Hand-over after the visit to a furniture maker, 12 June.

They spray cabinets and panels by hand in a solvent booth and can't find painters. They want a floor-standing six-axis robot arm to carry the gun, and several firms like them have asked for the same. We plan on 300 a year, in the middle of the market: dearer than a hobby arm, well below a car-plant painter.

**What it must do**
- Carry 6 kg, with its centre up to 100 mm from the middle of the tool face. The gun bracket fits ISO 9409-1-40-4-M6.
- Reach 1510 mm from the base's turning axis to the wrist centre.
- Swing 300° at the base and bend the wrist 100° either way.
- Turn at 130°/s or more on the three large axes, and 220°/s on the wrist axes.
- Return to a point within 0.2 mm.
- Put wrist and forearm 500 mm deep into a carcass with an opening 240 mm across, and roll there.

**Where it stands**
- On a plinth 500 mm square; connections may stand out behind. Their lift truck limits it to 170 kg.
- In solvent vapour and overspray: protection level Gb, gas group IIB, class T3.
- The booth has single-phase 220 V, and clean air at 4 bar, up to 100 L/min. The control cabinet stands outside.

**If things go wrong**
- The arm must not drop when power fails, and must know its position after a weekend without mains.
- If the control fails at full speed, the base must still be held at the end of its swing.

Our shop mills, turns, grinds, welds and cuts sheet. Within a day's drive are moulders, forges, extruders, die casters, foundries for iron, steel and light alloys, gear cutters, and rubber and electronics firms. Drives and bearings come from catalogues.

**Design reasoning**

## What the stretched arm asks

The worst case for the shoulder (J2) is the arm level at full reach. With estimated link masses of 15, 14, 8.5 and 2.7 kg plus the gun:

(15 × 0.29 + 14 × 0.60 + 8.5 × 1.05 + 2.7 × 1.31 + 6 × 1.47) × 9.81 = 334 N m.

The same sum about the elbow (J3) gives 112 N m. The gun's centre lies up to 163.5 mm from the wrist centre, so the gun alone puts 6 × 9.81 × 0.1635 = 9.6 N m on J4 and J5. J6 holds 5.9.

Reach is 202 + 585 + √(710² + 135²) = 1510 mm.

## Layout

| Question | Chosen | Rejected, and why |
|---|---|---|
| Solvent vapour | Ordinary servos in a body flushed with air | Flameproof motors: the 60 mm J6 motor has 1.5 mm a side in its bay, so a thick case would swell the wrist |
| J3 drive | In the elbow | At the shoulder, with a rod: saves at most 6.8 kg × 0.585 m × 9.81 = 39 N m, which J2 can spare, and adds two joints in the overspray |
| Lower arm | One-sided, on the reducers' own bearings | A fork round the shoulder: needs a second bearing where the motor lies |
| Wrist | Forked, J5 motor across its root | Three concentric shafts from the elbow: slimmer, but adds bevel gears and their play. The fork sweeps about 208 mm, which is enough |
| J1 | Hollow reducer, motor beside it | Motor on the axis: blocks the way up the middle for cables |

## Six drives

Each rating is motor torque × ratio × efficiency (0.8 cycloidal, 0.7 strain wave, and 0.98 for J1's gears), or the reducer's limit if that is lower.

| Axis | Motor, ratio | Holds, N m | Rated / peak, N m | Speed |
|---|---|---|---|---|
| J1 | 1.5 kW, 108.5 | – | 410 / 1220 | 163°/s |
| J2 | 1.5 kW, 121 | 334 | 412 / 1029 | 148°/s |
| J3 | 750 W, 81 | 112 | 155 / 460 | 223°/s |
| J4 | 200 W, 72.2 | 9.6 | 32 / 96 | 250°/s |
| J5 | 200 W, 66.7 | 9.6 | 21 / 44 | 270°/s |
| J6 | 100 W, 50 | 5.9 | 11 / 23 | 337°/s |

Speeding up should raise J1 to J3 to about 500, 650 and 230 N m, which their peaks cover. These are estimates to be tested. The motors run at about 3000 rpm.

J1 splits its ratio: 24 to 80 teeth, module 1.5, then 32.54:1. J4 and J5 use 3 mm toothed belts, which place the motors beside their reducers.

The joints carry this by friction at 0.15. Six M14 bolts at 60 kN hold the arm on J2 with 60 000 × 0.15 × 0.282 m = 2500 N m. Eight M10 at 30 kN hold J1's case with 3670. J4's crossed rollers bear 258 N m running; the forearm and gun put about 90 on them at rest.

A pilot centres each drive joint and a diamond dowel clocks it. A round dowel would fight the pilot over the spacing error.

## Stopping a runaway

A steel post in the base, with a buffer on each side, meets a lug under the turret 1° past each end. At peak torque the lug pushes with 1220 / 0.166 = 7.35 kN, 40 mm above the weakest section of the tapered neck: 7350 × 40 / (30 × 13.3² / 6) = 332 MPa. That is just over the 305 MPa yield of normalised C45 at this thickness, but the whole section gives way only at about 1.4 times the load. A full-speed run, estimated at 230 J, bends the neck and so spares the castings. Post and buffers are then replaced.

If the drive still pushes, though, only 0.4 × 7.35 = 2.9 kN is left to brake with. Buffer aside, that takes 230 / 2.9 = 79 mm, more than the post can lean. Such a drive can also speed up before the stop, from about 3000 rpm to its motor's top 5000, and the run then holds 230 × (5 / 3)² = 640 J. So the monitor that J2 and J3 need must cut J1's drive too, as soon as it passes full speed. The neck must be thicker, sized for the push and the fastest run that the monitor lets through, and the castings checked for the higher force.

J2 and J3 have steel dogs with polyurethane pads. They are meant to bear the drive's peak torque, not a full-speed run. At J2 that presses 1029 / 0.075 = 13.7 kN on 8 × 13.5 mm of the arm's cast lug, or 127 MPa. Untreated A356 yields at about 85, so the lower arm must be heat treated to T6, which gives at least 165. At speed both joints rely on the controller's limits, which can fail and let the arm strike someone. A separate safety-rated monitor must cut the drives in time; its stopping distances have to be worked out.

## Air and cables through every joint

Air enters at the rear panel, runs in a 4 mm hose to the tilt body, and returns through forearm, elbow and turret to a relief valve on the base. Inlet and outlet thus lie at opposite ends of the path. The J2 and J3 motor barrels and the J5 belt's cheek lie beside it and clear by mixing. Power waits until 40 L/min have left for 10 minutes. That is 400 L, or 11 changes of an estimated 36 L; the standard asks for five. If the pressure falls below 0.25 kPa, power goes off and the brakes close.

Twelve motor cables and the hose pack into 23 mm and rise through J1's 42 mm sleeve. Half a metre runs free, so ±165° twists them 330° a metre; the cable is made for 360. Eight cables and the hose go on in a conduit through the hollow lower arm. At J5 the last two make a loose turn and bend instead of twisting.

## Materials and processes at 300 a year

Patterns pay at this number; die-casting tools don't.

| Pieces | Material and process | What it asks of the shape |
|---|---|---|
| Base, turret | Cast iron, sand cast, milled | Mostly 8 to 9 mm walls, 1.1° draft, 2 mm stock on seats |
| Lower arm, elbow housing, fork, forearm tube, hood, caps, elbow and wrist covers | A356, sand cast, milled or turned | Mostly 4 to 7 mm walls; cored ways for cables |
| Tilt body, J4 hub, conduit flange, bottom plate, pulleys | 6061-T6, milled or turned | Cutter radii in the pockets |
| J1 gears | 16MnCr5, hobbed, hardened | Teeth thinned 0.07 mm for distortion |
| J1 sleeve, J5 stub, J6 adapter, tool flange, stop block | C45, turned or milled | Plain sections |
| Load plates; motor plates, stop dogs, base cover, pinion washer | C45; S235; laser cut | Flat; the dogs are also milled |
| Connector panel, hatch, belt cover, pulley flange | 5052, laser cut | Flat |
| J4 sleeve; gaskets; battery board | Acetal, turned; NBR, cut from sheet; FR4 | – |

Iron stays in the base and turret, which no axis lifts. The aluminium castings aren't heat treated, so 5 mm steel plates spread the output bolts' load. Under bare M14 heads the casting would see 60 000 / 158 mm² = 380 MPa; under the plate it sees about 120, which the lower arm will bear only once it is heat treated.

Bought: motors, reducers, bearings, belts, seals, sockets, purge valve, conduit, buffers, diodes and screws.

## Building and servicing it

1. The J1 input shaft, gear and bearing are put together on the bench, so no press force passes the reducer.
2. The turret goes on the base with the J1 reducer in it, then the J1 motor, the J2 drive, the lower arm, the finished elbow and the finished wrist.
3. Cables are pulled, belts tensioned and reducers greased before the covers close.

A side window gives access to the J4 belt. Two backup cells sit on a rear hatch. Wired straight together, a fresh cell would drive current into a spent one, so each has its own diode on the board, and one can be changed while the other keeps the count. They stay live when the air is off, so each also needs a sealed-in resistor that keeps the circuit intrinsically safe, worked out with the encoders' capacitance and the 0.3 V that the diode takes. A gauge pin in paired notches sets each zero.

## Check against the brief

| Target | Verdict |
|---|---|
| 6 kg | Torque met at rest on every axis; acceleration and the reducers' bearing loads to be tested |
| Reach 1510 mm | Met |
| Swing 300°, bend 100° | Met: 330° and 115° |
| 130 and 220°/s | Met by gearing: slowest 148 and 250 |
| Return within 0.2 mm | To be tested. J1's gear pair alone can give 0.14 / 60 / 32.54 × 1510 = 0.11 mm |
| Opening 240 mm, 500 deep | Met: about 208 mm swept, and 569 mm from the elbow's nose to the wrist centre |
| Plinth 500 mm, 170 kg | Met: foot 436 mm square, 150 kg |
| Tool face | Met: four M6 on a 40 mm circle, 25 mm recess, 6 mm pin hole |
| Gb, IIB, T3 | Not met yet: the backup cells stay live without air and lack their resistors. With these in, the purge and the cells need a type test |
| 220 V; 4 bar, 100 L/min | Air met by estimate, 65 L/min; the cabinet needs a 40 A supply, to be checked on site |
| No drop | To be tested: J2's brake must hold 334 / 121 = 2.8 N m |
| Position after a weekend | Charge met: 0.3 mA × 64 h = 19 mAh, little for an AA lithium cell. Whether diode and resistor leave the counters enough voltage has to be worked out |
| Base held at full speed | Not met: by the sum the present neck is too weak, and nothing yet caps a runaway's speed; to be tested after both changes |
| Middle price | Not costed: castings and drives need quotes for 300 a year |

Weak spots:
- After a full-speed J1 overrun the turret must be lifted to change the post, and the lower arm inspected.
- J4 to J6 have no hard stops. If J4 or J5 runs on, it strains the cables and the air hose, so the monitor must limit these two as well.
- Thick places in the iron and elbow castings need chills or risers.
- NBR gaskets swell in some solvents, ketones and esters above all; their exposed edges need checking at service. Still open: the furniture maker must tell us which solvents he sprays; if ketones or esters are among them, the gaskets need another rubber.

## A runaway or a spark could still hurt someone

The model that follows doesn't yet have the new neck, the monitor, the resistors or the heat-treated lower arm. All four hold up its release.

design.py (build123d, millimetres) builds the pieces and their assembly, and ends with product, the parts list, where each made piece names the folder of its shop programs. Its other words: bodies: what moves as one, the first standing still; joins: how the copies of a body hold; joints: a tree, each at 0 in the pose drawn; couples: gears, screws, belts and cables; cables: drawn only; order: each copy with the way it comes from, and how far; show: about six seconds of the product at work; stands: false if it is held, hung or bolted down; mounted: what a wall, door or bench holds; yearly: how many are made in a year; spec: the ratings, loads, sizes and flows of such a product; drives: what moves each axis; tools: tool points with their payload; unit: two parts of one bought reducer or screw. Part 1 of 4:

FILE: design.py
"""Six-axis spray robot, 1510 mm reach, 6 kg.

Each link has its own frame: x forward along the link, y to the robot's left, z up.
A casting is its form (with machining stock) less its core, less what the machines cut.
"""

import math
from functools import cache
from types import SimpleNamespace as Sizes

from build123d import *


# ---------------------------------------------------------------- axes and pose
SHOULDER_X, SHOULDER_Z = 202, 383
ARM_LENGTH, ELBOW_RISE, FOREARM_LENGTH = 585, 135, 710
ARM_LEAN, FOREARM_DIP = 39, 5
J1_RANGE, J2_RANGE, J3_RANGE = (-165, 165), (-70, 95), (-82, 78)  # J2 forward from upright, J3 down from square to the lower arm

# ---------------------------------------------------------------- shop sizes
STOCK, LEAD_IN, RING_LEAD_IN = 2, 0.5, 1  # machining stock, chamfer on seats, and on those that an O-ring enters
FIT, WIDE_FIT = 0.03, 0.08  # play of a pilot in a bored seat, and in a wide, milled or turned one
SLIP, PRESS = 0.02, 0.02  # play of a hub on a bought shaft, and the grip of a bearing's seat
DRAFT = math.tan(math.radians(1.1))
GASKET, GASKET_GAP = 1, 0.8  # 40 Shore sheet, free and squeezed
CLEARANCE = {3: 3.4, 4: 4.5, 5: 5.5, 6: 6.6, 8: 9, 10: 11, 14: 15.5}
PITCH = {3: 0.5, 4: 0.7, 5: 0.8, 6: 1, 8: 1.25, 10: 1.5, 14: 2, 16: 1.5, 25: 1.5, 32: 1.5}
HEAD = {3: (5.5, 2.5), 4: (7, 3), 5: (8.5, 4), 6: (10, 5), 8: (13, 6), 10: (16, 8), 14: (21, 12)}  # ISO 4762: head, key
COUNTERBORE = {3: 6, 4: 8, 5: 10}
KEYS = {8: (3, 5.4), 11: (4, 7.3), 19: (6, 12.3)}  # DIN 6885, by shaft: width, keyway floor from the axis
DOWEL_GRIP = {3: 0.015, 4: 0.015, 5: 0.015, 6: 0.015, 8: 0.02}  # of a dowel's shank in its H7 hole, by diameter
DIAMOND = Sizes(play=0.05, land=0.2, flank=30)  # a dowel's head: its play, its lands as a share of the diameter, its flanks' angle
MARK = Sizes(width=4, depth=2, length=5, angle=70)  # at a joint's zero, a 4 mm gauge pin lies in both of its notches

# ---------------------------------------------------------------- bought drives
LARGE_MOTOR = Sizes(side=100, corner=12, flange=13, stator=110, brake=35, encoder=30, pilot=95, pcd=115, screw=8, shaft=19, reach=45, tip=6, sockets=(95, 160), kg=5.6,
                    name="AC servo motor 220 V 1.5 kW 4.8 N m, 3000 rpm rated, 5000 top, 24 V brake, 17-bit absolute encoder, shaft oil seal")
MEDIUM_MOTOR = Sizes(side=80, corner=10, flange=10, stator=88, brake=35, encoder=25, pilot=70, pcd=90, screw=6, shaft=19, reach=35, tip=6, sockets=(74, 136), kg=3.0,
                     name="AC servo motor 220 V 750 W 2.4 N m, 3000 rpm rated, 5000 top, 24 V brake, 17-bit absolute encoder, shaft oil seal")
SMALL_MOTOR = Sizes(side=60, corner=7, flange=6, stator=62, brake=32, encoder=22, pilot=50, pcd=70, screw=4, shaft=11, reach=30, tip=4, sockets=(), kg=1.3,
                    name="AC servo motor 220 V 200 W 0.64 N m, 3000 rpm rated, 5000 top, 24 V brake, 17-bit absolute encoder, shaft oil seal")
FLAT_MOTOR = Sizes(side=60, corner=10, flange=6, stator=40, brake=20, encoder=15, pilot=50, pcd=70, screw=4, shaft=8, reach=22, tip=3, sockets=(14, 28), kg=0.8,
                   name="flat AC servo motor 220 V 100 W 0.32 N m, 3000 rpm rated, 5000 top, 24 V brake, 17-bit absolute encoder, shaft oil seal")
MOTOR_PILOT, SHAFT_SHOULDER = 3, 6
END_SOCKETS = Sizes(width=12, length=18, height=10, pitch=14)  # on the small motor's rear end

# J1 reducer: heights from the floor
J1 = Sizes(flange=222, pilot=182, carrier=176, core=150, bore=64, foot=58, case=(68, 126), flange_z=(88, 113), case_pcd=204, carrier_pcd=130,
           journal=60, gear_seat=138, top=167, hollow=50, input_flange=94, gear_pcd=82, ring_z=120, drain=(47, 140), ratio=32.54)
# J2 and J3 reducers: lengths outward from the face that they are bolted to
J2 = Sizes(flange=159, pilot=132, output=118, core=114, race=124, sunk=11, thick=20, case=53, length=65, pcd=147, screw=6, bolt=14, rows=(52, 84), tapped=24,
           face=-112, seat=-76, gear_end=50, motor=LARGE_MOTOR, dowel=45, dog=11, ratio=121)
J3 = Sizes(flange=133, pilot=110, output=98, core=90, race=102, sunk=10, thick=15, case=46, length=57, pcd=122, screw=5, bolt=10, rows=(40, 66), tapped=22,
           face=-130, seat=-102, gear_end=43, motor=MEDIUM_MOTOR, dowel=36, dog=4, ratio=81)
INPUT_HUB, INPUT_GEAR, CASE_SCREWS = 30, 20, 16
# strain-wave units: J4 along the forearm, J5 to the right from the centre plane, J6 down from the wrist centre
J4 = Sizes(flange=110, cover=88, output=85, shaft=38, hollow=29, shaft_end=72, back=96, seat=108, front=126, face=148, case_pcd=102, output_pcd=75, posts=(40, 60), ratio=50)
J5 = Sizes(flange=82, pilot=65, output=55, cover=62, spigot=34, shaft=8, face=40, neck=47, seat=54, front=64, back=73, shoulder=75.5, case_pcd=75, output_pcd=46, ratio=50)
J6 = Sizes(flange=62, pilot=50, output=45, hole=12, motor=21, seat=27, front=42, face=53.5, hub=44, case_pcd=56, output_pcd=36, ratio=50)
GEARS = Sizes(module=1.5, pinion=24, wheel=80, backlash=0.07, wheel_width=16, pinion_width=18, hub=30, blend=0.8, washer=(26, 3))
J1_MOTOR_X, J1_MOTOR_Z = -GEARS.module * (GEARS.pinion + GEARS.wheel) / 2, 182
BELT = Sizes(pitch=3, width=6, back=1.2, cord=0.38, groove=2, depth=1.25, face=7.5, flange=1.5, rim=2.5, hub=10, motor=36, j4=52, j5=48, j4_span=58, j5_span=154.4)
J1_BEARING, J5_BEARING = (60, 78, 10), (50, 65, 7)  # 6812 and 6810: bore, outside, width
J1_SHOULDER, J1_FLOAT = 64, 0.5  # the 6812's shaft shoulder, and the room over its floating outer ring
SNAP_RING = Sizes(groove=48.5, groove_width=1.6, thick=1.5, width=2.3, gap=6)  # SW 50, for a 50 mm shaft
J1_SEAL, J4_SEAL, J5_SEAL, J6_SEAL, SEAL_GRIP = (48, 62, 8), (95, 110, 8), (55, 65, 5), (45, 55, 5), 0.25  # ISO 6194, rubber outside
GLAND = Sizes(thread=32, thread_length=9, bore=26, collar=40, body=48, nut=43, neck=7, body_end=38, length=62, conduit=34)
PLUG = Sizes(thread=8, length=7, tapped=9, spot=12, way=5, channel=(8, 2))  # grease plugs
# the two sockets differ in kind, so neither lead fits the other's
SOCKET = Sizes(at=(-47, 19), flange=(113, 43), holes=(103, 32), cutout=(86, 35), plate=4, hood=(93, 40), height=29, inside=14, lever=(95, 34, 12))  # size 16 B housing, one lever
ENCODER_SOCKET = Sizes(at=(-20, -25), flange=36.5, holes=29.4, cutout=32, plate=2.5, shell=31.6, height=14, inside=12)  # MIL-DTL-26482, shell 20
UNION = Sizes(at=((-62, -25), (-88, -25)), thread=16, flats=19, nut=6, body=14, inside=20, outside=18, hose=8, bore=6)  # grease drain and air inlet
PURGE_VALVE = Sizes(x=-230, thread=25, tapped=9, boss=36, sunk=3, flats=30, nut=10, body=40, length=56,
                    bore=16, ports=4, port=10, port_z=24, socket=(12, 12))  # the air's outlet, in an EN 60423 M25 entry on the box's left
PURGE_HOSE = Sizes(d=4, bore=2.5, bend=11, rise=(9.5, 28.5), top=44)  # from the air inlet to the top of the J6 motor's bay
DRAIN = Sizes(stud=8, body=13, drop=22, reach=20)  # elbow under the deck
POWER_CABLE, ENCODER_CABLE = {"J1": 8, "J2": 8, "J3": 6, "J4": 5, "J5": 5, "J6": 5}, 5
# DIN 3016-1 cable clips, each as wide as its cables lie when packed
CLIP = Sizes(bore=23, band=1.5, width=15, screw=6, reach=22, x=-110, boss=20, tapped=11)
WRIST_CLIP = Sizes(bore=10, band=1, width=12, screw=4, reach=13, at=(640, 56, -9), boss=12, tapped=10)

# ---------------------------------------------------------------- base
BASE = Sizes(foot=436, corner=45, thick=20, parting=16, drum=192, top=162, wall=9, blend=10, anchor=(185, 147), anchor_hole=18, kidney=36,
             well=120, deck=(46, 62), pad=164, roof=152, dish=158, sleeve_pcd=62, earth=47,  # inside
             mark=(44, 12, 14))
BOX = Sizes(back=-262, half=119, top=128, chamfer=18, opening=(200, 84), middle=72, rim=16, hole=30, hole_x=-234, plate=6,
            board=(62, 70), board_holes=(54, 62), laminate=1.6, spacer=8)
HATCH = Sizes(x=60, size=(88, 94), opening=(66, 74), holes=(76, 82), thick=6)  # carries the battery board
BASE_COVER = Sizes(rebate=404, depth=7, outside=402, opening=374, thick=2, pcd=388, screws=12)
BATTERY = Sizes(cells=((-26, -17.5), (-26, 0.5)), holes=((2.75, 6), (49.23, -6)), hole=2.64, plug=(-12, 29),
                diodes=((6, 16), (6, 22)), diode=(2.7, 1.6, 1.2))  # AA holders, from their plus pins, and a diode for each cell
# J1 stop: the turret's lug meets a buffer square on, just past each end of the range. The post behind it bears the drive's peak torque.
# An overrun at speed bends the post's neck, which spares the castings; block and buffers are then replaced.
# Still open: this neck is too weak to stop an overrun whose drive goes on pushing
STOP = Sizes(radius=166, foot=(30, 96, 18), corner=9, post=20, height=37, neck=(10, 15), blend=6, screws=68, sunk=30, room=1.5, boss=(46, 124, 70), overrun=1)
BUFFER = Sizes(d=30, length=20, plate=2, z=20, thread=8, stud=9)
J1_SLEEVE = Sizes(outside=48, bore=42, flange=76, thick=5, top=186, hole=50.5, collar=76, ring=(47, 2), groove=2.8, ring_z=70)

# ---------------------------------------------------------------- turret
TURRET = Sizes(bottom=164, top=212, edge=10, roof=203, wall=9, skirt=6, half=110, rear=-140, front=48, toe=6.5, crown=394, blend=12, mark=(36, 6, 9),
               boss=115, ceiling=158, pit=(-131, 33, 56), pad=104, pinion_hole=44, gallery=170, bearing_z=157, relief=71, seal_z=168, lip=54,  # inside
               pad_corner=10.5, gland=(8, 246), plug=(216, -88), plug_way=44)
FILLER = Sizes(y=126, z=209, lean=40, way=(6.5, 70), rib=18)  # J1's grease inlet, on the left of the disc
HOOD = Sizes(seam=48, slope=42, wall=6, ridge=((5, 392), (-112, 368), (-140, 343)), screws=(62, 222), screw_y=99, grip=24, boss=19)
SHOULDER = Sizes(radius=92, end=126, wall=7, mouth=76, lip=14, cap=52, cap_pcd=166, screw=5, notch=12)
CAP = Sizes(wall=5, edge=9, spigot=3, play=0.2, seat=7, turn=-10)

# ---------------------------------------------------------------- lower arm
ARM = Sizes(hub=-114, inner=-128, parting=-134, side=-174, ledge=-196, chamfer=15, root=-180, top=-246, crest=(-228, -243), wall=7, rim=3, blend=5,
            floors=(-199, -209), plate=5,  # each pocket's floor is a steel plate, which spreads the bolts' load
            hollow=(66, 529), recess=(168, 141), recess_floor=(-169, -179), recess_chamfer=5, grease_way=17)  # inside
# J2 and J3 stops: a steel dog under five of the reducer's screws, with a pad under a nose at each end. The lug in the hub squeezes the pad,
# then lands on the nose, which bears the drive's peak torque. They catch an arm that is let down off its brake or runs on a wrong zero;
# at speed the controller's limits act first
DOG = Sizes(screws=5, half=65, thick=25, play=0.5, room=2.5, lap=16.5, nose=8, pad=(12, 8, 12), overrun=1.5, squeeze=2.5)
HOLDER = Sizes(x=(230, 400), width=16, wall=4, foot=12, screw=6, tapped=11)  # conduit holders in the arm
# outlines: radius and angle at the shoulder, (station, half width) along the arm, radius and angle at the elbow
BEAM = (94, 7), ((140, 79), (290, 68), (420, 62), (500, 64)), (76, 13)
SPINE_ROOT = (86, 14), ((130, 56), (200, 41), (290, 35), (380, 35), (460, 45)), (70, 14)
SPINE_TOP = (67, 15), ((130, 35), (200, 23), (290, 20), (380, 20), (460, 30)), (61, 15)
POCKETS = ((0, 63), (121, 27)), ((ARM_LENGTH, 55), (500, 26))  # teardrops: station and radius at the hub and at the tip

# ---------------------------------------------------------------- elbow; heights from the forearm's axis
ELBOW = Sizes(radius=77, end=110, wall=7, mouth=62, lip=12, cap=36, cap_pcd=137, screw=4, notch=10, near=-112,
              vent_y=-104, vent_lean=15, vent_way=44)  # J3's grease outlet, behind the barrel
HOUSING = Sizes(rear=-132, front=135, half=63, chamfer=15, top=(60, 63), bottom=(-76, -66), neck=51, facet=16, chin=-108, wall=7, rim=13,
                nose=132, nose_x=(104, 141), bulkhead=(94, 90), pads=(-40, 92), pad=(16, 64), pad_top=72, pad_holes=44, lug=(40, 70),
                boss=88, boss_x=2, boss_y=-104, boss_bore=60, boss_depth=18, flange=7, flange_sunk=4, flange_pcd=74, cover=17, cover_wall=5, cover_sunk=5)
WINDOW = Sizes(at=(63, 68, -5), pad=(76, 92), opening=(54, 70), corner=10, holes=(64, 80), cover=2)  # beside the J4 belt, on the left
J4_HUB = Sizes(outside=130, back=132, rim=142.5, face=166, recess=90, depth=4, pcd=108, tapped=14, web=10, sleeve_pcd=35)
J4_SLEEVE = Sizes(outside=26, bore=22, flange=42, thick=3, end=60, tapped=8)
MOTOR_PLATE = Sizes(thick=4, j4_x=56, slot=4, half=31, ears=39.5, ear=(36, 24), top=86, notch=32)

# ---------------------------------------------------------------- forearm and wrist
TUBE = Sizes(outside=84, bore=73, rear=184, front=464, end=476, flange=110, pcd=97, spigot=80, blend=1.5)
FORK = Sizes(ring=488, half=82, height=40, hub=52, crease=540, slant=25, gap=41.5, throat=604, milled_throat=610, throat_corner=10.5, slant_run=62, blend=30, bore=70, wall=6,
             back=((482, 102, 106, 47), (530, 96, 97, 28), (580, 92, 88, 12), (630, 92, 84, 6)),  # station, width, height, corner
             window=505, floor=49, pocket=85, plate_seat=(46, 99, 5.5), motor_bay=(522, 589), ceiling=33.5, screws=((610, 34), (757, 0)), slant_screws=(46, 32))  # inside
COVER = Sizes(face=90.5, wall=4, edge=3, bulge=101, foot=(27, 39), crest=(15, 27), seat=3.5)
TILT = Sizes(half=40, length=86, top=58, bottom=53, chamfer=5, blend=8.5, bay=63, bay_corner=10.5, roof=55, mouth=79, mouth_corner=6.5, access=6.5, grip=5,
             adapter=(78.9, 62.9), adapter_holes=(70, 50), plate=2, plate_holes=(72, 71.5), plate_hole=51, spigot=6)
STUB = Sizes(pilot=28, bore=24, end=57, pcd=37, grip=8, grommet=8, leads=9, hose_x=8, return_x=-7, air_return=6)
FLANGE = Sizes(outside=50, thick=10, pcd=40, recess=25, depth=6, dowel=6, grip=5)  # ISO 9409-1-40-4-M6

# ---------------------------------------------------------------- frames
UP, DOWN, LEFT, RIGHT, FRONT, BACK = Rot(0, 0, 0), Rot(180, 0, 0), Rot(-90, 0, 0), Rot(90, 0, 0), Rot(0, 90, 0), Rot(0, -90, 0)  # z points that way
FLOOR = Rot(0, 0, -90)
SHOULDER_AXIS = Pos(SHOULDER_X, 0, SHOULDER_Z)
LOWER = FLOOR * SHOULDER_AXIS * Rot(0, -90 - ARM_LEAN, 0)
FORE = LOWER * Pos(ARM_LENGTH, 0, 0) * Rot(0, 90 + ARM_LEAN + FOREARM_DIP, 0) * Pos(0, 0, ELBOW_RISE)
ELBOW_AXIS, WRIST_AXIS = Pos(0, 0, -ELBOW_RISE), Pos(FOREARM_LENGTH, 0, 0)
WRIST = FORE * WRIST_AXIS
HOOD_FACE = Pos(HOOD.seam, 0, TURRET.crown) * Rot(0, -HOOD.slope, 0)
HOOD_LENGTH = (HOOD.seam - TURRET.rear) / math.cos(math.radians(HOOD.slope))
HOOD_PLACE = HOOD_FACE * Pos(0, 0, GASKET_GAP)
BOX_FACE = Pos(BOX.back, 0, BOX.middle) * BACK * Rot(0, 0, -90)
PLATE_PLACE = BOX_FACE * Pos(0, 0, GASKET_GAP)
REAR_FACE = Pos(HOUSING.rear, 0, 0) * BACK * Rot(0, 0, -90)
BOSS_FACE = Pos(HOUSING.boss_x, HOUSING.boss_y, 0) * RIGHT
WINDOW_FACE = Pos(*WINDOW.at) * LEFT
HATCH_FACE = Pos(HATCH.x, 0, BOX.plate)
BASE_COVER_FACE = Pos(0, 0, BASE_COVER.depth) * DOWN
STOP_PLACE = Pos(STOP.radius, 0, BASE.top)
TURRET_GLAND = Pos(TURRET.gland[0], -TURRET.half - STOCK, TURRET.gland[1]) * RIGHT
SLANT_FACE = Pos(FORK.crease, FORK.half, 0) * Rot(0, 0, FORK.slant) * LEFT
CREST = Plane((0, ARM.crest[0], 0), z_dir=(ARM.crest[0] - ARM.crest[1], ARM_LENGTH, 0))
J2_FACE = SHOULDER_AXIS * Pos(0, J2.face, 0) * RIGHT
J3_FACE = ELBOW_AXIS * Pos(0, J3.face, 0) * RIGHT
SHOULDER_MOUTH = SHOULDER_AXIS * Pos(0, SHOULDER.end, 0) * LEFT * Rot(0, 0, -CAP.turn)
ELBOW_MOUTH = ELBOW_AXIS * Pos(0, ELBOW.end, 0) * LEFT * Rot(0, 0, -CAP.turn)
# motor flanges: z along the shaft, sockets toward y
J1_MOTOR = Pos(J1_MOTOR_X, 0, J1_MOTOR_Z) * DOWN
J2_MOTOR = SHOULDER_AXIS * Pos(0, J2.seat, 0) * RIGHT * Rot(0, 0, 90)
J3_MOTOR = ELBOW_AXIS * Pos(0, J3.seat, 0) * RIGHT * Rot(0, 0, 90)
J4_MOTOR = Pos(MOTOR_PLATE.j4_x - MOTOR_PLATE.thick, 0, -BELT.j4_span) * FRONT * Rot(0, 0, 90)
J5_MOTOR = Pos(FOREARM_LENGTH - BELT.j5_span, -J5.seat, 0) * RIGHT * Rot(0, 0, 90)
J6_MOTOR = Pos(0, 0, -J6.motor) * DOWN * Rot(0, 0, 180)
PULLEY_START = SMALL_MOTOR.reach + 0.5 - BELT.hub - BELT.flange - BELT.face


# ---------------------------------------------------------------- hole patterns: z points out of the face
def ring(face, pcd, count, start=0):
    return [face * Rot(0, 0, start + 360 * k / count) * Pos(pcd / 2, 0, 0) for k in range(count)]


def spots(face, places):
    return [face * Pos(x, y, 0) for x, y in places]


def corners(face, width, height):
    return spots(face, [(x * width / 2, y * height / 2) for x, y in ((1, 1), (-1, 1), (-1, -1), (1, -1))])


def rows(face, drive):
    """The two rows of three bolts on a cycloidal reducer's output."""
    return spots(face, [(x * drive.rows[0] / 2, y * drive.rows[1] / 2) for y in (-1, 1) for x in (-1, 0, 1)])


def lifted(pattern, height):
    return [place * Pos(0, 0, height) for place in pattern]


def both(half):
    return -half, half


def along(way, z):
    return way * Pos(0, 0, z)


def motor_holes(place, motor):
    return ring(place * DOWN, motor.pcd, 4, 45)


KIDNEYS = [Rot(0, 0, 90 * k) * Pos(0, 0, BASE.parting) for k in range(4)]
ANCHOR_HOLES = [place for kidney in KIDNEYS for place in spots(kidney, (BASE.anchor, BASE.anchor[::-1]))]
J1_CARRIER_HOLES = ring(Pos(0, 0, BASE.deck[0]) * DOWN, J1.carrier_pcd, 9)
J1_SLEEVE_HOLES = ring(Pos(0, 0, BASE.deck[0]) * DOWN, BASE.sleeve_pcd, 4, 45)
J1_CASE_HOLES = ring(Pos(0, 0, J1.flange_z[1]) * DOWN, J1.case_pcd, 8, 22.5)
J1_GEAR_HOLES = ring(Pos(0, 0, J1.gear_seat), J1.gear_pcd, 6)
EARTH_HOLE = [Pos(0, BASE.earth, BASE.deck[0]) * DOWN]
CLIP_HOLE = [Pos(CLIP.x, CLIP.reach, BASE.deck[0]) * DOWN]
DRAIN_HOLE = ring(Pos(0, 0, BASE.deck[0]) * DOWN, 2 * J1.drain[0], 1, -J1.drain[1])
BASE_COVER_HOLES = ring(UP, BASE_COVER.pcd, BASE_COVER.screws, 15)
STOP_SPOTS = [(0, y) for y in both(STOP.screws / 2)]
STOP_FLOOR = -STOP.sunk - STOP.foot[2]
STOP_HOLES = spots(along(STOP_PLACE, STOP_FLOOR), STOP_SPOTS)
BUFFER_PLACES = [Pos(0, 0, BUFFER.z) * along(side, STOP.post / 2) for side in (LEFT, RIGHT)]
BOX_HOLE = Pos(BOX.hole_x, -BOX.half - 1, BOX.middle) * RIGHT
VALVE_SEAT = Pos(PURGE_VALVE.x, BOX.half - PURGE_VALVE.sunk, BOX.middle) * LEFT
PLATE_SPOTS = [(-109, -32), (-109, 20), (10, 49), (109, 20), (109, -32), (10, -49)]
SOCKET_PLACE, ENCODER_PLACE, UNION_PLACES = Pos(*SOCKET.at, BOX.plate), Pos(*ENCODER_SOCKET.at, BOX.plate), spots(along(UP, BOX.plate), UNION.at)
SOCKET_HOLES, ENCODER_HOLES = corners(SOCKET_PLACE, *SOCKET.holes), corners(ENCODER_PLACE, ENCODER_SOCKET.holes, ENCODER_SOCKET.holes)
HATCH_HOLES, BOARD_HOLES = corners(HATCH_FACE, *HATCH.holes), corners(DOWN, *BOX.board_holes)
PANEL_THREADS = [(SOCKET_HOLES + HATCH_HOLES, 4), (ENCODER_HOLES, 3), (UNION_PLACES, UNION.thread)]
HOOD_SPOTS = [(-run, side * HOOD.screw_y) for run in HOOD.screws for side in (1, -1)]
J2_CASE_HOLES, J3_CASE_HOLES = ring(J2_FACE, J2.pcd, CASE_SCREWS), ring(J3_FACE, J3.pcd, CASE_SCREWS)
HUBS = [(J2, RIGHT), (J3, Pos(ARM_LENGTH, 0, 0) * RIGHT)]
PLATE_SEATS = [along(hub, -floor - ARM.plate) for (_, hub), floor in zip(HUBS, ARM.floors)]
J2_BOLTS, J3_BOLTS = (rows(seat, drive) for (drive, _), seat in zip(HUBS, PLATE_SEATS))
DOG_SCREWS = [range(drive.dog - DOG.screws // 2, drive.dog + DOG.screws // 2 + 1) for drive, _ in HUBS]
HOLDER_HOLES = [Pos(x, ARM.inner, 0) * LEFT for x in HOLDER.x]
J2_PLUG = Pos(*TURRET.plug, SHOULDER_Z + SHOULDER.radius - 6)
J1_PLUG = Pos(0, FILLER.y, FILLER.z) * Rot(-FILLER.lean, 0, 0)
J3_PLUG = ELBOW_AXIS * Pos(1 - ELBOW.radius - ELBOW.vent_y * DRAFT, ELBOW.vent_y, 0) * Rot(0, 0, -ELBOW.vent_lean) * BACK
HUB_PLUG_SPOTS = [(-drive.rows[0] * 0.65, -drive.rows[1] / 7) for drive, _ in HUBS]
HUB_PLUGS = [seat * Pos(x, y, 0) for seat, (x, y) in zip(PLATE_SEATS, HUB_PLUG_SPOTS)]
REAR_SPOTS = [(side * x, y) for x, y in ((56, 34), (56, -46), (44, -92)) for side in (1, -1)]
PAD_HOLES = [place for x in HOUSING.pads for place in spots(Pos(x, 0, HOUSING.pad_top), [(0, side * HOUSING.pad_holes / 2) for side in (1, -1)])]
J4_CASE_HOLES = ring(along(FRONT, J4.seat), J4.case_pcd, 12, 15)
J4_OUTPUT_HOLES = ring(along(FRONT, J4.face), J4.output_pcd, 12, 15)
J4_POST_HOLES = corners(along(FRONT, J4.back) * DOWN, *J4.posts)
J4_SLEEVE_HOLES = ring(along(FRONT, J4_HUB.face - J4_HUB.depth), J4_HUB.sleeve_pcd, 3)
TUBE_REAR_HOLES = ring(along(FRONT, J4_HUB.face), J4_HUB.pcd, 12)
TUBE_FRONT_HOLES = ring(along(FRONT, TUBE.end) * DOWN, TUBE.pcd, 12)
J5_CASE_HOLES = ring(WRIST_AXIS * along(RIGHT, J5.seat), J5.case_pcd, 8, 22.5)
STUB_HOLES = ring(along(LEFT, TILT.half), STUB.pcd, 4, 45)
WRIST_CLIP_HOLE = [Pos(*WRIST_CLIP.at) * LEFT]
J5_PLATE_HOLES = corners(J5_MOTOR, MOTOR_PLATE.ear[1], 2 * MOTOR_PLATE.ears)
J5_OUTPUT_HOLES = ring(along(RIGHT, J5.face) * DOWN, J5.output_pcd, 8, 22.5)
COVER_HOLES = spots(along(LEFT, FORK.half), [(FORK.screws[0][0], side * FORK.screws[0][1]) for side in (1, -1)] + [FORK.screws[1]])
SLANT_HOLES = spots(SLANT_FACE, [(-FORK.slant_screws[0], side * FORK.slant_screws[1]) for side in (1, -1)])
SIDES = [UP, DOWN]  # the right cover is the left one turned over
ADAPTER_HOLES = corners(along(DOWN, J6.motor), *TILT.adapter_holes)
J6_CASE_HOLES = ring(along(DOWN, J6.seat), J6.case_pcd, 6)
J6_OUTPUT_HOLES = ring(along(DOWN, J6.face), J6.output_pcd, 8, 22.5)
BOTTOM_HOLES = corners(along(DOWN, TILT.bottom), *TILT.plate_holes)

# tapped holes in the links: places, thread, depth
THREADS = {
    "deck": (J1_SLEEVE_HOLES + EARTH_HOLE, 5, BASE.deck[1] - BASE.deck[0]),
    "cable clip": (CLIP_HOLE, CLIP.screw, CLIP.tapped),
    "drain": (DRAIN_HOLE, PLUG.thread, J1.foot - BASE.deck[0]),
    "base cover": ([BASE_COVER_FACE * hole for hole in BASE_COVER_HOLES], 4, 9),
    "stop block": (STOP_HOLES, 8, 15),
    "panel": (spots(BOX_FACE, PLATE_SPOTS), 5, 11),
    "purge valve": ([VALVE_SEAT], PURGE_VALVE.thread, PURGE_VALVE.tapped),
    "J1 case": (J1_CASE_HOLES, 10, 23),
    "J1 motor": (motor_holes(J1_MOTOR, LARGE_MOTOR), LARGE_MOTOR.screw, 14),
    "hood": (spots(HOOD_FACE, HOOD_SPOTS), 5, 12),
    "gland": ([TURRET_GLAND], GLAND.thread, 14),
    "J2 case": (J2_CASE_HOLES, J2.screw, 12),
    "J2 motor": (motor_holes(J2_MOTOR, LARGE_MOTOR), LARGE_MOTOR.screw, 14),
    "J2 cap": (ring(SHOULDER_MOUTH, SHOULDER.cap_pcd, 3), SHOULDER.screw, 10),
    "J3 case": (J3_CASE_HOLES, J3.screw, 12),
    "J3 motor": (motor_holes(J3_MOTOR, MEDIUM_MOTOR), MEDIUM_MOTOR.screw, 12),
    "J3 cap": (ring(ELBOW_MOUTH, ELBOW.cap_pcd, 3), ELBOW.screw, 10),
    "J4 case": (J4_CASE_HOLES, 4, 8.5),
    "conduit flange": (ring(BOSS_FACE, HOUSING.flange_pcd, 4), 4, 9),
    "elbow cover": (spots(REAR_FACE, REAR_SPOTS), 4, 9),
    "belt cover": (corners(WINDOW_FACE, *WINDOW.holes), 4, 9),
    "valve pads": (PAD_HOLES, 6, 9),
    "tube": (TUBE_FRONT_HOLES, 5, 10),
    "J5 case": (J5_CASE_HOLES, 4, J5.seat - FORK.gap),
    "J5 stub": (STUB_HOLES, 4, TILT.half - TILT.bay / 2),
    "wrist clip": (WRIST_CLIP_HOLE, WRIST_CLIP.screw, WRIST_CLIP.tapped),
    "J5 plate": (J5_PLATE_HOLES, 4, 9),
    "wrist cover": (COVER_HOLES, 4, 9),
    "cover tip": (SLANT_HOLES, 4, 9),
    "J6 adapter": (ADAPTER_HOLES, 4, 8),
    "bottom plate": (BOTTOM_HOLES, 3, 7),
}


def on_ring(face, pcd, angle=0):
    return ring(face, pcd, 1, angle)[0]


# A diamond dowel clocks each piloted joint. It is pressed half way into the piece that its z points out of, with its lands square to the
# radius, so that the pilot alone centres the joint. The screws' grip carries the torque
# place, diameter, length, depth of that hole, depth of the hole across the joint
DOWELS = {
    "J1 carrier": (on_ring(along(UP, J1.foot), J1.carrier_pcd, 20), 8, 20, J1.foot - BASE.deck[0], 11),
    "J1 case": (on_ring(along(UP, J1.flange_z[1]) * DOWN, J1.case_pcd), 8, 20, 11, 11),
    "J2 case": (on_ring(J2_FACE, J2.pcd, 180 / CASE_SCREWS), 6, 16, 9, 9),
    "J2 output": (on_ring(along(HUBS[0][1], J2.length - J2.face), 2 * J2.dowel), 8, 20, 11, ARM.grease_way),
    "J3 output": (on_ring(along(HUBS[1][1], J3.length - J3.face), 2 * J3.dowel), 8, 20, 11, ARM.grease_way),
    "J3 case": (on_ring(J3_FACE, J3.pcd, 180 / CASE_SCREWS), 5, 12, 7, 7),
    "J4 case": (on_ring(along(FRONT, J4.seat), J4.case_pcd), 4, 12, 7, 7),
    "J4 output": (on_ring(along(FRONT, J4.face), J4.output_pcd) * DOWN, 4, 12, J4_HUB.web + J4_HUB.depth, 7),
    "Tube rear": (on_ring(along(FRONT, J4_HUB.face), J4_HUB.pcd, 15), 6, 16, 9, TUBE.rear - J4_HUB.face),
    "Tube front": (on_ring(along(FRONT, TUBE.end) * DOWN, TUBE.pcd, 15), 5, 12, 7, TUBE.end - TUBE.front),
    "J5 case": (on_ring(WRIST_AXIS * along(RIGHT, J5.seat), J5.case_pcd), 4, 12, 7, 7),
    "J5 output": (on_ring(along(RIGHT, J5.face), J5.output_pcd), 3, 8, 5, 5),
    "J6 case": (on_ring(along(DOWN, J6.seat), J6.case_pcd, 30), 3, 8, J6.seat - J6.motor, 5),
    "J6 output": (on_ring(along(DOWN, J6.face), J6.output_pcd, 180) * DOWN, 3, 8, FLANGE.thick, 5),
}

# Zero notches, two across each joint: the closed end on its face, with x toward the open end, and the depth
J1_MARK, J2_MARK, J3_MARK = BASE.drum + TURRET.mark[1] - MARK.depth, SHOULDER.radius - 2 * MARK.depth, ELBOW.radius - 2 * MARK.depth
MARKS = {
    "J1 on the base": (Pos(J1_MARK, 0, BASE.top), MARK.depth),
    "J1 on the turret": (Pos(J1_MARK, 0, TURRET.bottom) * DOWN, TURRET.mark[2] + 1),
    "J2 on the turret": (on_ring(J2_FACE, 2 * J2_MARK, 90 + MARK.angle), MARK.length),
    "J2 on the arm": (on_ring(along(HUBS[0][1], -ARM.hub), 2 * J2_MARK, MARK.angle) * DOWN, MARK.length),
    "J3 on the arm": (on_ring(along(HUBS[1][1], -ARM.hub), 2 * J3_MARK, 180 - MARK.angle) * DOWN, MARK.length),
    "J3 on the elbow": (on_ring(ELBOW_AXIS * along(RIGHT, -ELBOW.near), 2 * J3_MARK, 270 - MARK.angle), MARK.length),
    "J4 on the elbow": (on_ring(along(FRONT, HOUSING.nose_x[1]), J4_HUB.outside - 2 * MARK.depth, 90), MARK.length),
    "J4 on the hub": (on_ring(along(FRONT, J4_HUB.rim), J4_HUB.outside - 2 * MARK.depth, 90) * DOWN, MARK.length),
    "J5 on the fork": (WRIST_AXIS * Pos(0, FORK.gap + MARK.length, -FORK.hub) * DOWN * Rot(0, 0, 90), MARK.depth),
    "J5 on the tilt body": (on_ring(along(LEFT, TILT.half), 2 * (FORK.hub - MARK.depth), 180), MARK.length),
    "J6 on the plate": (on_ring(along(UP, TILT.plate), TILT.plate_hole + 2 * MARK.length, 180) * Rot(0, 0, 180), MARK.depth / 2),
    "J6 on the flange": (on_ring(along(UP, FLANGE.thick), FLANGE.outside - 2 * MARK.depth, 180), FLANGE.thick),
}


# ---------------------------------------------------------------- features
class Rod(BasePartObject):
    """A cylinder about z between two heights."""

    def __init__(self, d, z0, z1, mode=Mode.ADD):
        super().__init__(Solid.make_cylinder(d / 2, abs(z1 - z0), Plane.XY.offset(min(z0, z1))), mode=mode)


class Turned(BasePartObject):
    """A round body about z; its section runs through (diameter, z) corners."""

    def __init__(self, *section, mode=Mode.ADD):
        super().__init__(Solid.revolve(Face(Wire.make_polygon([(d / 2, 0, z) for d, z in section])), 360, Axis.Z), mode=mode)


class Block(BasePartObject):
    """A box between two corners, with round upright edges."""

    def __init__(self, x, y, z, corner=0, mode=Mode.ADD):
        box = Solid.make_box(*(abs(b - a) for a, b in (x, y, z)), Plane((min(x), min(y), min(z))))
        super().__init__(box.fillet(corner, box.edges().filter_by(Axis.Z)) if corner else box, mode=mode)


class Slab(BasePartObject):
    """A side outline, the same to left and right, grown at each (y, amount) for its draft and bevels."""

    def __init__(self, outline, *levels, mode=Mode.ADD):
        levels = [(-y, by) for y, by in levels[::-1] if y] + list(levels)
        super().__init__(Solid.make_loft([Wire.make_polygon([(x, y, z) for x, z in grown(outline, by)]) for y, by in levels], ruled=True).clean(), mode=mode)


def Drilled(d, depth):
    """A hole into the face. Threads are drawn at their major diameter."""
    return Rod(d, -depth, 0, Mode.SUBTRACT)


def Tapped(*names, side=UP):
    for places, d, depth in (THREADS[name] for name in names):
        with Locations(*(side * place for place in places)):
            Drilled(d, depth)


def Dowelled(*names, frame=UP):
    """Reamed dowel holes, in a piece that lies at this frame of its link."""
    for place, d, _, pressed, across in (DOWELS[name] for name in names):
        with Locations(frame.inverse() * place):
            Rod(d, -pressed, across, Mode.SUBTRACT)


def Notched(*names):
    for place, depth in (MARKS[name] for name in names):
        with Locations(place):
            Block((0, 4 * MARK.width), both(MARK.width / 2), (-depth, 1), MARK.width / 2 - 0.01, mode=Mode.SUBTRACT)


def Seat(d, depth, lead=LEAD_IN):
    """A bore into the face, with its lead-in."""
    return Turned((0, 0), (d + 2 * lead, 0), (d, -lead), (d, -depth), (0, -depth), mode=Mode.SUBTRACT)


def GreaseWay(depth, d=PLUG.way):
    Drilled(PLUG.thread, PLUG.tapped)
    Drilled(d, depth)


def Keyway(shaft, z0, z1):
    width, floor = KEYS[shaft]
    return Block((0, floor), both(width / 2), (z0, z1), mode=Mode.SUBTRACT)


def Key(shaft, z0, z1):
    width, floor = KEYS[shaft]
    return Block((0, floor - 0.3), both(width / 2 - 0.01), (z0, z1))


def grown(outline, by):
    """An anticlockwise polygon with its edges moved outward, all alike or each by its own amount."""
    amounts = by if isinstance(by, tuple) else (by,) * len(outline)
    lines = []
    for (x0, y0), (x1, y1), amount in zip(outline, outline[1:] + outline[:1], amounts):
        length = math.hypot(x1 - x0, y1 - y0)
        a, b = (y1 - y0) / length, (x0 - x1) / length
        lines.append((a, b, a * x0 + b * y0 + amount))
    return [((c * e - f * b) / (a * e - d * b), (a * f - d * c) / (a * e - d * b)) for (a, b, c), (d, e, f) in zip(lines[-1:] + lines, lines)]


def mirrored(half):
    """A symmetric polygon from its right half, listed upward."""
    return half + [(-x, y) for x, y in half[::-1] if x]


def edges_at(part, test):
    return [edge for edge in part.edges() if all(test(edge @ t) for t in (0, 0.3, 0.5, 1))]


def circles_of(part, d):
    return part.edges().filter_by(GeomType.CIRCLE).filter_by(lambda edge: near(edge.radius, d / 2)).sort_by(Axis.Z)


def near(a, b, within=0.01):
    return abs(a - b) < within


# ---------------------------------------------------------------- base
def box_outline():
    """The connector box from behind, about its middle."""
    low, high = BASE.parting - BOX.middle, BOX.top - BOX.middle
    side = BOX.half - (high - BOX.chamfer - low) * DRAFT
    return mirrored([(BOX.half, low), (side, high - BOX.chamfer), (side - BOX.chamfer, high)])


@cache
def base_form():
    top, floor = BASE.top + STOCK, BASE.deck[1] + STOCK
    with BuildPart() as form:
        with BuildSketch(Plane.XY.offset(BASE.parting)) as foot:
            RectangleRounded(BASE.foot, BASE.foot, BASE.corner)
        extrude(amount=BASE.thick - BASE.parting)
        fillet(form.edges().group_by(Axis.Z)[-1], BASE.thick - BASE.parting - 0.5)
        extrude(foot.sketch, amount=-BASE.parting - STOCK, taper=2)
        Turned((0, BASE.parting), (2 * (BASE.drum + (top - BASE.parting) * DRAFT), BASE.parting), (2 * BASE.drum, top),
               (2 * BASE.dish, top), (2 * BASE.well + 5, top - 22), (2 * BASE.well - 2, floor), (0, floor))
        fillet(edges_at(form, lambda p: near(p.Z, BASE.thick) and math.hypot(p.X, p.Y) < BASE.drum + 5), BASE.blend)
        with BuildPart() as box:
            with BuildSketch(Plane(BOX_FACE).offset(2 * STOCK)):
                Polygon(*box_outline(), align=None)
            extrude(amount=BOX.back + BASE.well + 12)
            split(bisect_by=Plane((BOX.back - 2 * STOCK, 0, BASE.parting), z_dir=(1, 0, -DRAFT)))
        with Locations(BOX_HOLE):
            Rod(BOX.hole + 8, -8, -2)
        width, out, high = BASE.mark  # zero mark
        with BuildSketch(Plane.XZ):
            Polygon((BASE.drum - 6, BASE.top - high - 6), (BASE.drum + out, BASE.top - 5), (BASE.drum + out, top), (BASE.drum - 6, top), align=None)
        extrude(amount=width / 2, both=True)
    return form.part


@cache
def base_core():
    """The room under the deck and in the box, with its prints."""
    inner, hat = 2 * (BASE.drum - BASE.wall + 1), 2 * (BASE.well + BASE.wall)
    with BuildPart() as core:
        Turned((0, -30), (inner + 4, -30), (inner + 4, 0), (inner, BASE.roof), (2 * BASE.dish + 4, BASE.roof), (hat + 4, BASE.roof - 17), (hat - 2, BASE.deck[0] + 6),
               (BASE.pad + 8, BASE.deck[0] + 6), (BASE.pad - 6, BASE.deck[0] - STOCK), (0, BASE.deck[0] - STOCK))
        fillet(edges_at(core, lambda p: near(p.Z, BASE.roof)), 6)
        Rod(J1_SLEEVE.outside - 8, 0, BASE.deck[1] + 20)
        with Locations(STOP_PLACE):
            wide, long, deep = STOP.boss
            Block((-wide / 2, wide), both(long / 2), (-deep, 0), 8, mode=Mode.SUBTRACT)
        with Locations(*CLIP_HOLE):
            Rod(CLIP.boss, -CLIP.tapped, STOCK, Mode.SUBTRACT)
        with Locations(BOX_FACE):
            Block(both(BOX.opening[0] / 2), both(BOX.opening[1] / 2), (-24, 30), 8)
        with BuildSketch(Plane(BOX_FACE).offset(-BOX.rim)):
            Polygon(*grown(box_outline(), -BASE.wall + 1), align=None)
        extrude(amount=BOX.back + BOX.rim + BASE.well + 20)
        with Locations(VALVE_SEAT):
            Rod(PURGE_VALVE.boss, -PURGE_VALVE.tapped, 0, Mode.SUBTRACT)
    return core.part

def make_base():
    with BuildPart() as base:
        add(base_form())
        add(base_core(), mode=Mode.SUBTRACT)
        split(bisect_by=Plane.XY)
        split(bisect_by=Plane.XY.offset(BASE.top), keep=Keep.BOTTOM)
        split(bisect_by=Plane(BOX_FACE), keep=Keep.BOTTOM)
        # seat of the J1 carrier
        Rod(J1.carrier + 16, BASE.deck[1], BASE.top, Mode.SUBTRACT)
        Rod(BASE.pad + 4, 0, BASE.deck[0], Mode.SUBTRACT)
        with Locations((0, 0, BASE.deck[1])):
            Seat(J1.carrier, BASE.deck[1] - J1.foot)
        with Locations(Pos(0, 0, BASE.deck[0]) * DOWN):
            Seat(J1_SLEEVE.hole, 20, RING_LEAD_IN)
        with Locations(*CLIP_HOLE):
            Rod(CLIP.boss + 2, 0, 5, Mode.SUBTRACT)
        with Locations(*J1_CARRIER_HOLES):
            Drilled(CLEARANCE[10], 20)
        Rod(BASE_COVER.rebate, 0, BASE_COVER.depth, Mode.SUBTRACT)
        with Locations(STOP_PLACE):
            wide, long, _ = STOP.foot
            for room, floor in ((STOP.room, -STOP.sunk), (0, STOP_FLOOR)):
                Block(both(wide / 2 + room), both(long / 2 + room), (floor, 0), STOP.corner - 0.5, mode=Mode.SUBTRACT)
        with Locations(VALVE_SEAT):  # spot face for the purge valve's sealing ring
            Rod(PURGE_VALVE.boss, 0, PURGE_VALVE.sunk, Mode.SUBTRACT)
        Tapped("deck", "drain", "cable clip", "base cover", "stop block", "panel", "purge valve")
        Dowelled("J1 carrier")
        Notched("J1 on the base")
        with BuildSketch(Plane.XY.offset(BASE.parting)):
            with PolarLocations(0, 4):
                SlotArc(RadiusArc(BASE.anchor, BASE.anchor[::-1], -math.hypot(*BASE.anchor)), BASE.kidney)
        extrude(amount=10, mode=Mode.SUBTRACT)
        with Locations(*ANCHOR_HOLES):
            Drilled(BASE.anchor_hole, BASE.thick)
        with Locations(BOX_HOLE):
            Drilled(BOX.hole, 16)
    return base.part


def stop_profile():
    """The stop block from the front: foot, neck and head. The neck tapers, so that it bends along its whole length."""
    end, (top, root) = (STOP.foot[1] - WIDE_FIT) / 2, STOP.neck
    with BuildSketch() as profile:
        Polygon(*mirrored([(end, STOP_FLOOR), (end, -STOP.sunk), (root / 2, -STOP.sunk), (top / 2, 0),
                           (STOP.post / 2, BUFFER.z - BUFFER.d / 2), (STOP.post / 2, STOP.height)]), align=None)
        fillet([v for v in profile.vertices() if abs(v.X) < STOP.post / 2], STOP.blend)
    return profile.sketch


def make_stop_block():
    """Its foot is keyed deep into the base's rim, and its post has a buffer on each side."""
    wide, long, thick = STOP.foot
    with BuildPart() as block:
        extrude(Plane.YZ * stop_profile(), amount=(wide - WIDE_FIT) / 2, both=True)
        fillet([edge for edge in block.edges().filter_by(Axis.Z) if near(abs(edge.center().Y), (long - WIDE_FIT) / 2)], STOP.corner)
        with Locations(*spots(along(UP, -STOP.sunk), STOP_SPOTS)):
            Drilled(CLEARANCE[8], thick)
        with Locations(BUFFER_PLACES[0]):
            Drilled(BUFFER.thread, STOP.post)
    return block.part


# ---------------------------------------------------------------- turret, hood and caps
def turret_outline(hood):
    """The motor house and its neck from the side: with the hood on, or up to the joint's stock."""
    drop = (HOOD.seam - TURRET.rear) * math.tan(math.radians(HOOD.slope))
    back = list(HOOD.ridge) if hood else [(HOOD.seam - 3, TURRET.crown), (TURRET.rear, TURRET.crown - drop + 3)]
    return [(TURRET.rear, TURRET.roof + 2), (TURRET.front, TURRET.roof + 2), (TURRET.front, TURRET.top + TURRET.toe),
            (SHOULDER_X + 25, SHOULDER_Z - SHOULDER.radius + 10), (SHOULDER_X, TURRET.crown), *back]


def barrel_form(size, start):
    """A motor barrel about z, widest on the parting."""
    return Turned((0, start), (2 * (size.radius + start * DRAFT), start), (2 * size.radius, 0),
                  (2 * (size.radius - (size.end + STOCK) * DRAFT), size.end + STOCK), (0, size.end + STOCK))


def barrel_core(size, drive):
    """The motor's room: a raised seat at one end, a lip for the cap's screws at the other."""
    room, seat, pilot = 2 * (size.radius - size.wall - 1), drive.seat + STOCK, drive.motor.pilot - 8
    pad = drive.motor.pcd + 2 * drive.motor.screw + 2
    return Turned((0, drive.face - 30), (drive.pilot - 8, drive.face - 30), (drive.pilot - 8, drive.face + drive.sunk - 3), (pilot, drive.face + drive.sunk - 3),
                  (pilot, seat), (pad, seat), (pad + 8, seat - 6), (room - 6, seat - 6), (room, seat - 2),
                  (room, size.end - size.lip - 10), (2 * size.mouth - 5, size.end - size.lip), (2 * size.mouth - 5, size.end + 30), (0, size.end + 30))


def barrel_cuts(joint, size, drive, face, motor, mouth):
    with Locations(face):
        Seat(drive.pilot, drive.sunk + 1, RING_LEAD_IN)
    with Locations(motor * DOWN):
        Rod(drive.motor.pcd + 2 * drive.motor.screw + 12, 0, 5, Mode.SUBTRACT)
        Seat(drive.motor.pilot, 30)
    with Locations(mouth):
        Rod(2 * size.radius + 4, 0, 10, Mode.SUBTRACT)
        Seat(2 * size.mouth, size.lip + 10)
    Tapped(f"{joint} case", f"{joint} motor", f"{joint} cap")


@cache
def turret_form():
    with BuildPart() as form:
        Rod(2 * BASE.drum, TURRET.bottom - 20, TURRET.top + 20)
        split(bisect_by=Plane((0, BASE.drum, TURRET.top), z_dir=(0, DRAFT, 1)), keep=Keep.BOTTOM)
        fillet(form.faces().sort_by(Axis.Z)[-1].edges(), TURRET.edge)
        split(bisect_by=Plane((0, BASE.drum, TURRET.bottom - STOCK), z_dir=(0, -DRAFT, 1)))
        split(bisect_by=Plane.XZ, keep=Keep.BOTTOM)
        mirror(about=Plane.XZ)
        Rod(2 * TURRET.boss + 6, J1.flange_z[1] - STOCK - 2, TURRET.bottom)
        with BuildPart() as house:
            Slab(turret_outline(False), (0, TURRET.half * DRAFT), (TURRET.half, 0))
            outer = edges_at(house, lambda p: near(abs(p.Y), TURRET.half))
            fillet([e for e in outer if near(e.center().X, TURRET.rear) or near(e.center().Z, TURRET.crown)], TURRET.blend / 2)
        with Locations(SHOULDER_AXIS * LEFT):
            barrel_form(SHOULDER, J2.face - STOCK)
        with Locations(TURRET_GLAND):
            Turned((0, STOCK), (GLAND.collar + 2, STOCK), (GLAND.collar + 6, -4), (0, -4))
        width, out, high = TURRET.mark  # zero mark
        Slab([(BASE.drum - 6, TURRET.bottom - STOCK), (BASE.drum + out, TURRET.bottom - STOCK), (BASE.drum + out, TURRET.bottom + high), (BASE.drum - 6, TURRET.bottom + high)],
             (0, width / 2 * DRAFT), (width / 2, 0))
    return form.part


def stop_lug():
    """J1's lug from above: a wedge, so that each side meets its buffer flat."""
    gap, face = math.radians(180 - J1_RANGE[1] - STOP.overrun), STOP.post / 2 + BUFFER.length
    return mirrored([((r * math.sin(gap) - face) / math.cos(gap), r) for r in (TURRET.wall - TURRET.pit[0] - 2, BASE.drum)])


@cache
def turret_core():
    """The rooms of both motors, the gear case and the hollow under the disc, with their prints."""
    x0, x1, half = TURRET.pit
    wall, flange = TURRET.wall, J1.flange_z[1] - STOCK
    with BuildPart() as core:
        Rod(2 * (BASE.drum - TURRET.skirt), flange - 25, TURRET.roof)
        fillet(core.edges().group_by(Axis.Z)[-1], 5)
        Turned((J1.pilot - 6, flange), (2 * TURRET.boss, flange), (2 * TURRET.boss, flange + 32), (J1.pilot + 16, flange + 42), (J1.pilot + 16, J1_MOTOR_Z - 6),
               (0, J1_MOTOR_Z - 6), (0, TURRET.ceiling), (J1.pilot - 6, TURRET.ceiling), mode=Mode.SUBTRACT)
        Turned((J1.pilot - 4, TURRET.ceiling + 10), (J1.pilot + 16, TURRET.ceiling + 10), (J1.pilot + 16, TURRET.roof + 1), (0, TURRET.roof + 1),
               (0, TURRET.ceiling + 9), mode=Mode.SUBTRACT)
        Block((x0 - wall, x1), both(half + wall), (TURRET.bottom - 2, TURRET.roof + 2), 19, mode=Mode.SUBTRACT)
        bulge = TURRET.pinion_hole / 2 + wall  # the gear case's wall behind the pinion
        Block((J1_MOTOR_X - bulge, -J1.pilot / 2), both(bulge), (flange + 30, TURRET.bottom), 8, mode=Mode.SUBTRACT)
        with BuildSketch(Plane(along(Rot(0, 0, 90), TURRET.bottom + 3))):
            Polygon(*stop_lug(), align=None)
        extrude(amount=TURRET.roof - TURRET.bottom, mode=Mode.SUBTRACT)
        with BuildSketch(Plane.YZ):  # a rib round the grease way
            Polygon((J1.pilot / 2, TURRET.ceiling - 5), (FILLER.y + 14, TURRET.roof + 1), (J1.pilot / 2, TURRET.roof + 1), align=None)
        extrude(amount=FILLER.rib / 2, both=True, mode=Mode.SUBTRACT)
        Rod(TURRET.lip - 8, TURRET.ceiling - 1, J1_MOTOR_Z)
        with BuildPart() as room:
            Slab(grown(turret_outline(True), -wall), (TURRET.half - wall, 0))
            split(bisect_by=Plane(HOOD_FACE).offset(8), keep=Keep.BOTTOM)
            Block((x0, x1 - wall), both(half), (J1_MOTOR_Z - 3, TURRET.top + 5), 10)
            Rod(TURRET.gallery, J1_MOTOR_Z - 3, TURRET.roof)
            with Locations(J1_MOTOR * DOWN):
                Block(both(TURRET.pad / 2 + 3), both(TURRET.pad / 2), (-4, STOCK), 8, mode=Mode.SUBTRACT)
            with Locations(SHOULDER_AXIS * LEFT):
                Rod(2 * SHOULDER.radius - 8, J2.face, J2.seat - 4, Mode.SUBTRACT)
                Rod(LARGE_MOTOR.pcd + 2 * LARGE_MOTOR.screw + 14, J2.face, J2.seat + STOCK, Mode.SUBTRACT)  # the motor's seat is a whole ring, and shuts the grease in
            with Locations(*spots(HOOD_FACE, HOOD_SPOTS)):
                Rod(HOOD.boss, -18, 10, Mode.SUBTRACT)
        with Locations(SHOULDER_AXIS * LEFT):
            barrel_core(SHOULDER, J2)
    return core.part


def make_turret():
    with BuildPart() as turret:
        add(turret_form())
        add(turret_core(), mode=Mode.SUBTRACT)
        Turned((2 * BASE.drum - 24, 0), (2 * BASE.drum + 30, 0), (2 * BASE.drum + 30, TURRET.bottom), (2 * BASE.drum - 24, TURRET.bottom), mode=Mode.SUBTRACT)
        with Locations(HOOD_FACE):
            Block((-HOOD_LENGTH - 5, 5), both(TURRET.half + 5), (0, 20), mode=Mode.SUBTRACT)
        # J1 reducer, bearing, seal and motor
        with Locations(Pos(0, 0, J1.flange_z[1]) * DOWN):
            Rod(2 * TURRET.boss + 10, 0, 10, Mode.SUBTRACT)
            Seat(J1.pilot, J1.case[1] + 2 - J1.flange_z[1], RING_LEAD_IN)
        with Locations(Pos(0, 0, TURRET.ceiling) * DOWN):
            Seat(J1_BEARING[1] + SLIP, TURRET.bearing_z + J1_BEARING[2] + J1_FLOAT - TURRET.ceiling)
            Drilled(TURRET.relief, TURRET.seal_z - TURRET.ceiling)
            Drilled(J1_SEAL[1], TURRET.seal_z + J1_SEAL[2] - TURRET.ceiling)
            Drilled(TURRET.lip, 30)
        with Locations(J1_MOTOR * DOWN):
            Block(both(TURRET.pad / 2), both(TURRET.pad / 2), (0, 5), TURRET.pad_corner, mode=Mode.SUBTRACT)
            Seat(LARGE_MOTOR.pilot, MOTOR_PILOT + 0.5)
            Drilled(TURRET.pinion_hole, J1_MOTOR_Z - J1.case[1] - 3)
        with Locations(J2_FACE):
            Rod(2 * SHOULDER.radius + 4, 0, 10, Mode.SUBTRACT)
        barrel_cuts("J2", SHOULDER, J2, J2_FACE, J2_MOTOR, SHOULDER_MOUTH)
        for place, (d, depth) in ((J1_PLUG, FILLER.way), (J2_PLUG, (PLUG.way, TURRET.plug_way))):
            with Locations(place):
                Rod(PLUG.spot, 0, 12, Mode.SUBTRACT)
                GreaseWay(depth, d)
        with Locations(TURRET_GLAND):
            Rod(GLAND.collar + 10, 0, 5, Mode.SUBTRACT)
        Tapped("J1 case", "J1 motor", "hood", "gland")
        Dowelled("J1 case", "J2 case")
        Notched("J1 on the turret", "J2 on the turret")
    return turret.part


def hood_outline():
    """The hood from the side, in its own frame: the joint is z = 0."""
    return [(p.X, p.Z) for p in ((HOOD_PLACE.inverse() * Pos(x, 0, z)).position for x, z in turret_outline(True))]


@cache
def hood_form():
    with BuildPart() as form:
        Slab(hood_outline(), (0, TURRET.half * DRAFT), (TURRET.half + 2, 0))
        with BuildSketch(Plane.XY.offset(-STOCK)):
            with Locations((-HOOD_LENGTH / 2, 0)):
                Rectangle(HOOD_LENGTH - 7, 2 * TURRET.half)
        extrude(amount=120, taper=1.2, mode=Mode.INTERSECT)
        fillet(edges_at(form, lambda p: abs(p.Y) > TURRET.half - 4 and p.Z > 0), TURRET.blend / 2)
    return form.part


@cache
def hood_core():
    with BuildPart() as core:
        Slab(grown(hood_outline(), -HOOD.wall + 1), (TURRET.half - HOOD.wall - 1, 0))
        with BuildSketch(Plane.XY.offset(-20)):
            add(hood_opening())
        extrude(amount=140, mode=Mode.INTERSECT)
    return core.part


def hood_opening():
    with BuildSketch() as opening:
        with Locations((-HOOD_LENGTH / 2, 0)):
            RectangleRounded(HOOD_LENGTH - 26, 2 * (TURRET.half - HOOD.wall - 1.5), 6)
        with Locations(*HOOD_SPOTS):
            Circle(HOOD.boss / 2 - 1, mode=Mode.SUBTRACT)
    return opening.sketch


def make_hood():
    with BuildPart() as hood:
        add(hood_form())
        add(hood_core(), mode=Mode.SUBTRACT)
        split(bisect_by=Plane.XY)
        with Locations(*spots(along(UP, HOOD.grip), HOOD_SPOTS)):
            Rod(COUNTERBORE[5], 0, 60, Mode.SUBTRACT)
            Drilled(CLEARANCE[5], HOOD.grip)
    return hood.part


def cap_radius(size):
    return size.radius - size.end * DRAFT


@cache
def cap_form(which):
    size = (SHOULDER, ELBOW)[which]
    outside = 2 * cap_radius(size)
    with BuildPart() as form:
        Turned((0, -CAP.spigot - STOCK), (outside + 0.4, -CAP.spigot - STOCK), (outside - 4, size.cap), (0, size.cap))
        fillet(form.edges().group_by(Axis.Z)[-1], CAP.edge)
    return form.part


@cache
def cap_core(which):
    size = (SHOULDER, ELBOW)[which]
    mouth, room = 2 * (size.mouth - 4), 2 * (cap_radius(size) - CAP.wall - 2)
    with BuildPart() as core:
        Turned((0, -25), (mouth, -25), (mouth, 4), (room, 12), (room - 2, size.cap - CAP.wall), (0, size.cap - CAP.wall))
        fillet(core.edges().group_by(Axis.Z)[-1], CAP.edge - 3)
        with Locations(*ring(UP, size.cap_pcd + 10, 3)):
            Block((-size.notch / 2 - 9, 20), both(size.notch / 2 + 4), (4, size.cap), 7, mode=Mode.SUBTRACT)
    return core.part


def cap(which):
    size = (SHOULDER, ELBOW)[which]
    spigot = 2 * size.mouth - CAP.play
    with BuildPart() as part:
        add(cap_form(which))
        add(cap_core(which), mode=Mode.SUBTRACT)
        Turned((0, -10), (2 * size.radius, -10), (2 * size.radius, 0), (spigot, 0), (spigot, LEAD_IN - CAP.spigot), (spigot - 2 * LEAD_IN, -CAP.spigot), (0, -CAP.spigot), mode=Mode.SUBTRACT)
        with Locations(*ring(UP, size.cap_pcd, 3)):
            Block((-size.notch / 2, 30), both(size.notch / 2), (CAP.seat, size.cap + 1), size.notch / 2 - 0.01, mode=Mode.SUBTRACT)
            Rod(CLEARANCE[size.screw], 0, CAP.seat, Mode.SUBTRACT)
    return part.part


def make_shoulder_cap():
    return cap(0)


def make_elbow_cap():
    return cap(1)


# ---------------------------------------------------------------- lower arm
def arm_section(outline, y, by=0):
    """The arm's outline at y: an arc round each hub, and a fair curve down each side."""
    (r0, a0), stations, (r1, a1) = outline
    r0, r1, a0, a1 = r0 + by, r1 + by, math.radians(a0), math.radians(a1)
    side = [(r0 * math.sin(a0), r0 * math.cos(a0)), *((x, half + by) for x, half in stations), (ARM_LENGTH - r1 * math.sin(a1), r1 * math.cos(a1))]
    upper, lower = ([Vector(x, y, way * z) for x, z in side] for way in (1, -1))
    flanks = [Edge.make_spline(points, [Vector(math.cos(a0), 0, -way * math.sin(a0)), Vector(math.cos(a1), 0, way * math.sin(a1))]) for points, way in ((upper, 1), (lower, -1))]
    return Face(Wire([flanks[0], Edge.make_three_point_arc(upper[-1], (ARM_LENGTH + r1, y, 0), lower[-1]), flanks[1], Edge.make_three_point_arc(lower[0], (-r0, y, 0), upper[0])]))


def teardrop(pocket, y):
    (x0, r0), (x1, r1) = pocket
    sine = (r0 - r1) / (x1 - x0)
    touch = [(x + r * sine, r * math.sqrt(1 - sine * sine)) for x, r in pocket]
    with BuildSketch(Plane.XZ.offset(-y)) as drop:
        for x, r in pocket:
            with Locations((x, 0)):
                Circle(r)
        Polygon(*sorted(touch, reverse=True), *((x, -z) for x, z in sorted(touch)), align=None)
    return drop.sketch


@cache
def arm_form():
    lean = (ARM.parting - ARM.side) * DRAFT
    with BuildPart() as form:
        loft([arm_section(BEAM, ARM.inner, -0.2), arm_section(BEAM, ARM.parting), arm_section(BEAM, ARM.side, -lean), arm_section(BEAM, ARM.ledge, -lean - ARM.chamfer)], ruled=True)
        fillet(edges_at(form, lambda p: near(p.Y, ARM.inner)), ARM.blend - 1)
        fillet(edges_at(form, lambda p: near(p.Y, ARM.side) or near(p.Y, ARM.ledge)), ARM.blend)
        with BuildPart() as spine:
            loft([arm_section(SPINE_ROOT, ARM.root), arm_section(SPINE_TOP, ARM.top)], ruled=True)
            split(bisect_by=CREST)
            fillet(spine.faces().sort_by(Axis.Y)[0].edges(), ARM.rim)
        for x, (radius, _) in ((0, BEAM[0]), (ARM_LENGTH, BEAM[2])):
            with Locations(Pos(x, 0, 0) * LEFT):
                Turned((0, ARM.hub + STOCK), (2 * radius - 2.5, ARM.hub + STOCK), (2 * radius - 1, ARM.parting - 2), (0, ARM.parting - 2))
        fillet(sorted(edges_at(form, lambda p: near(p.Y, ARM.ledge)), key=lambda edge: abs(edge.center().Z))[:2], ARM.blend)
    return form.part
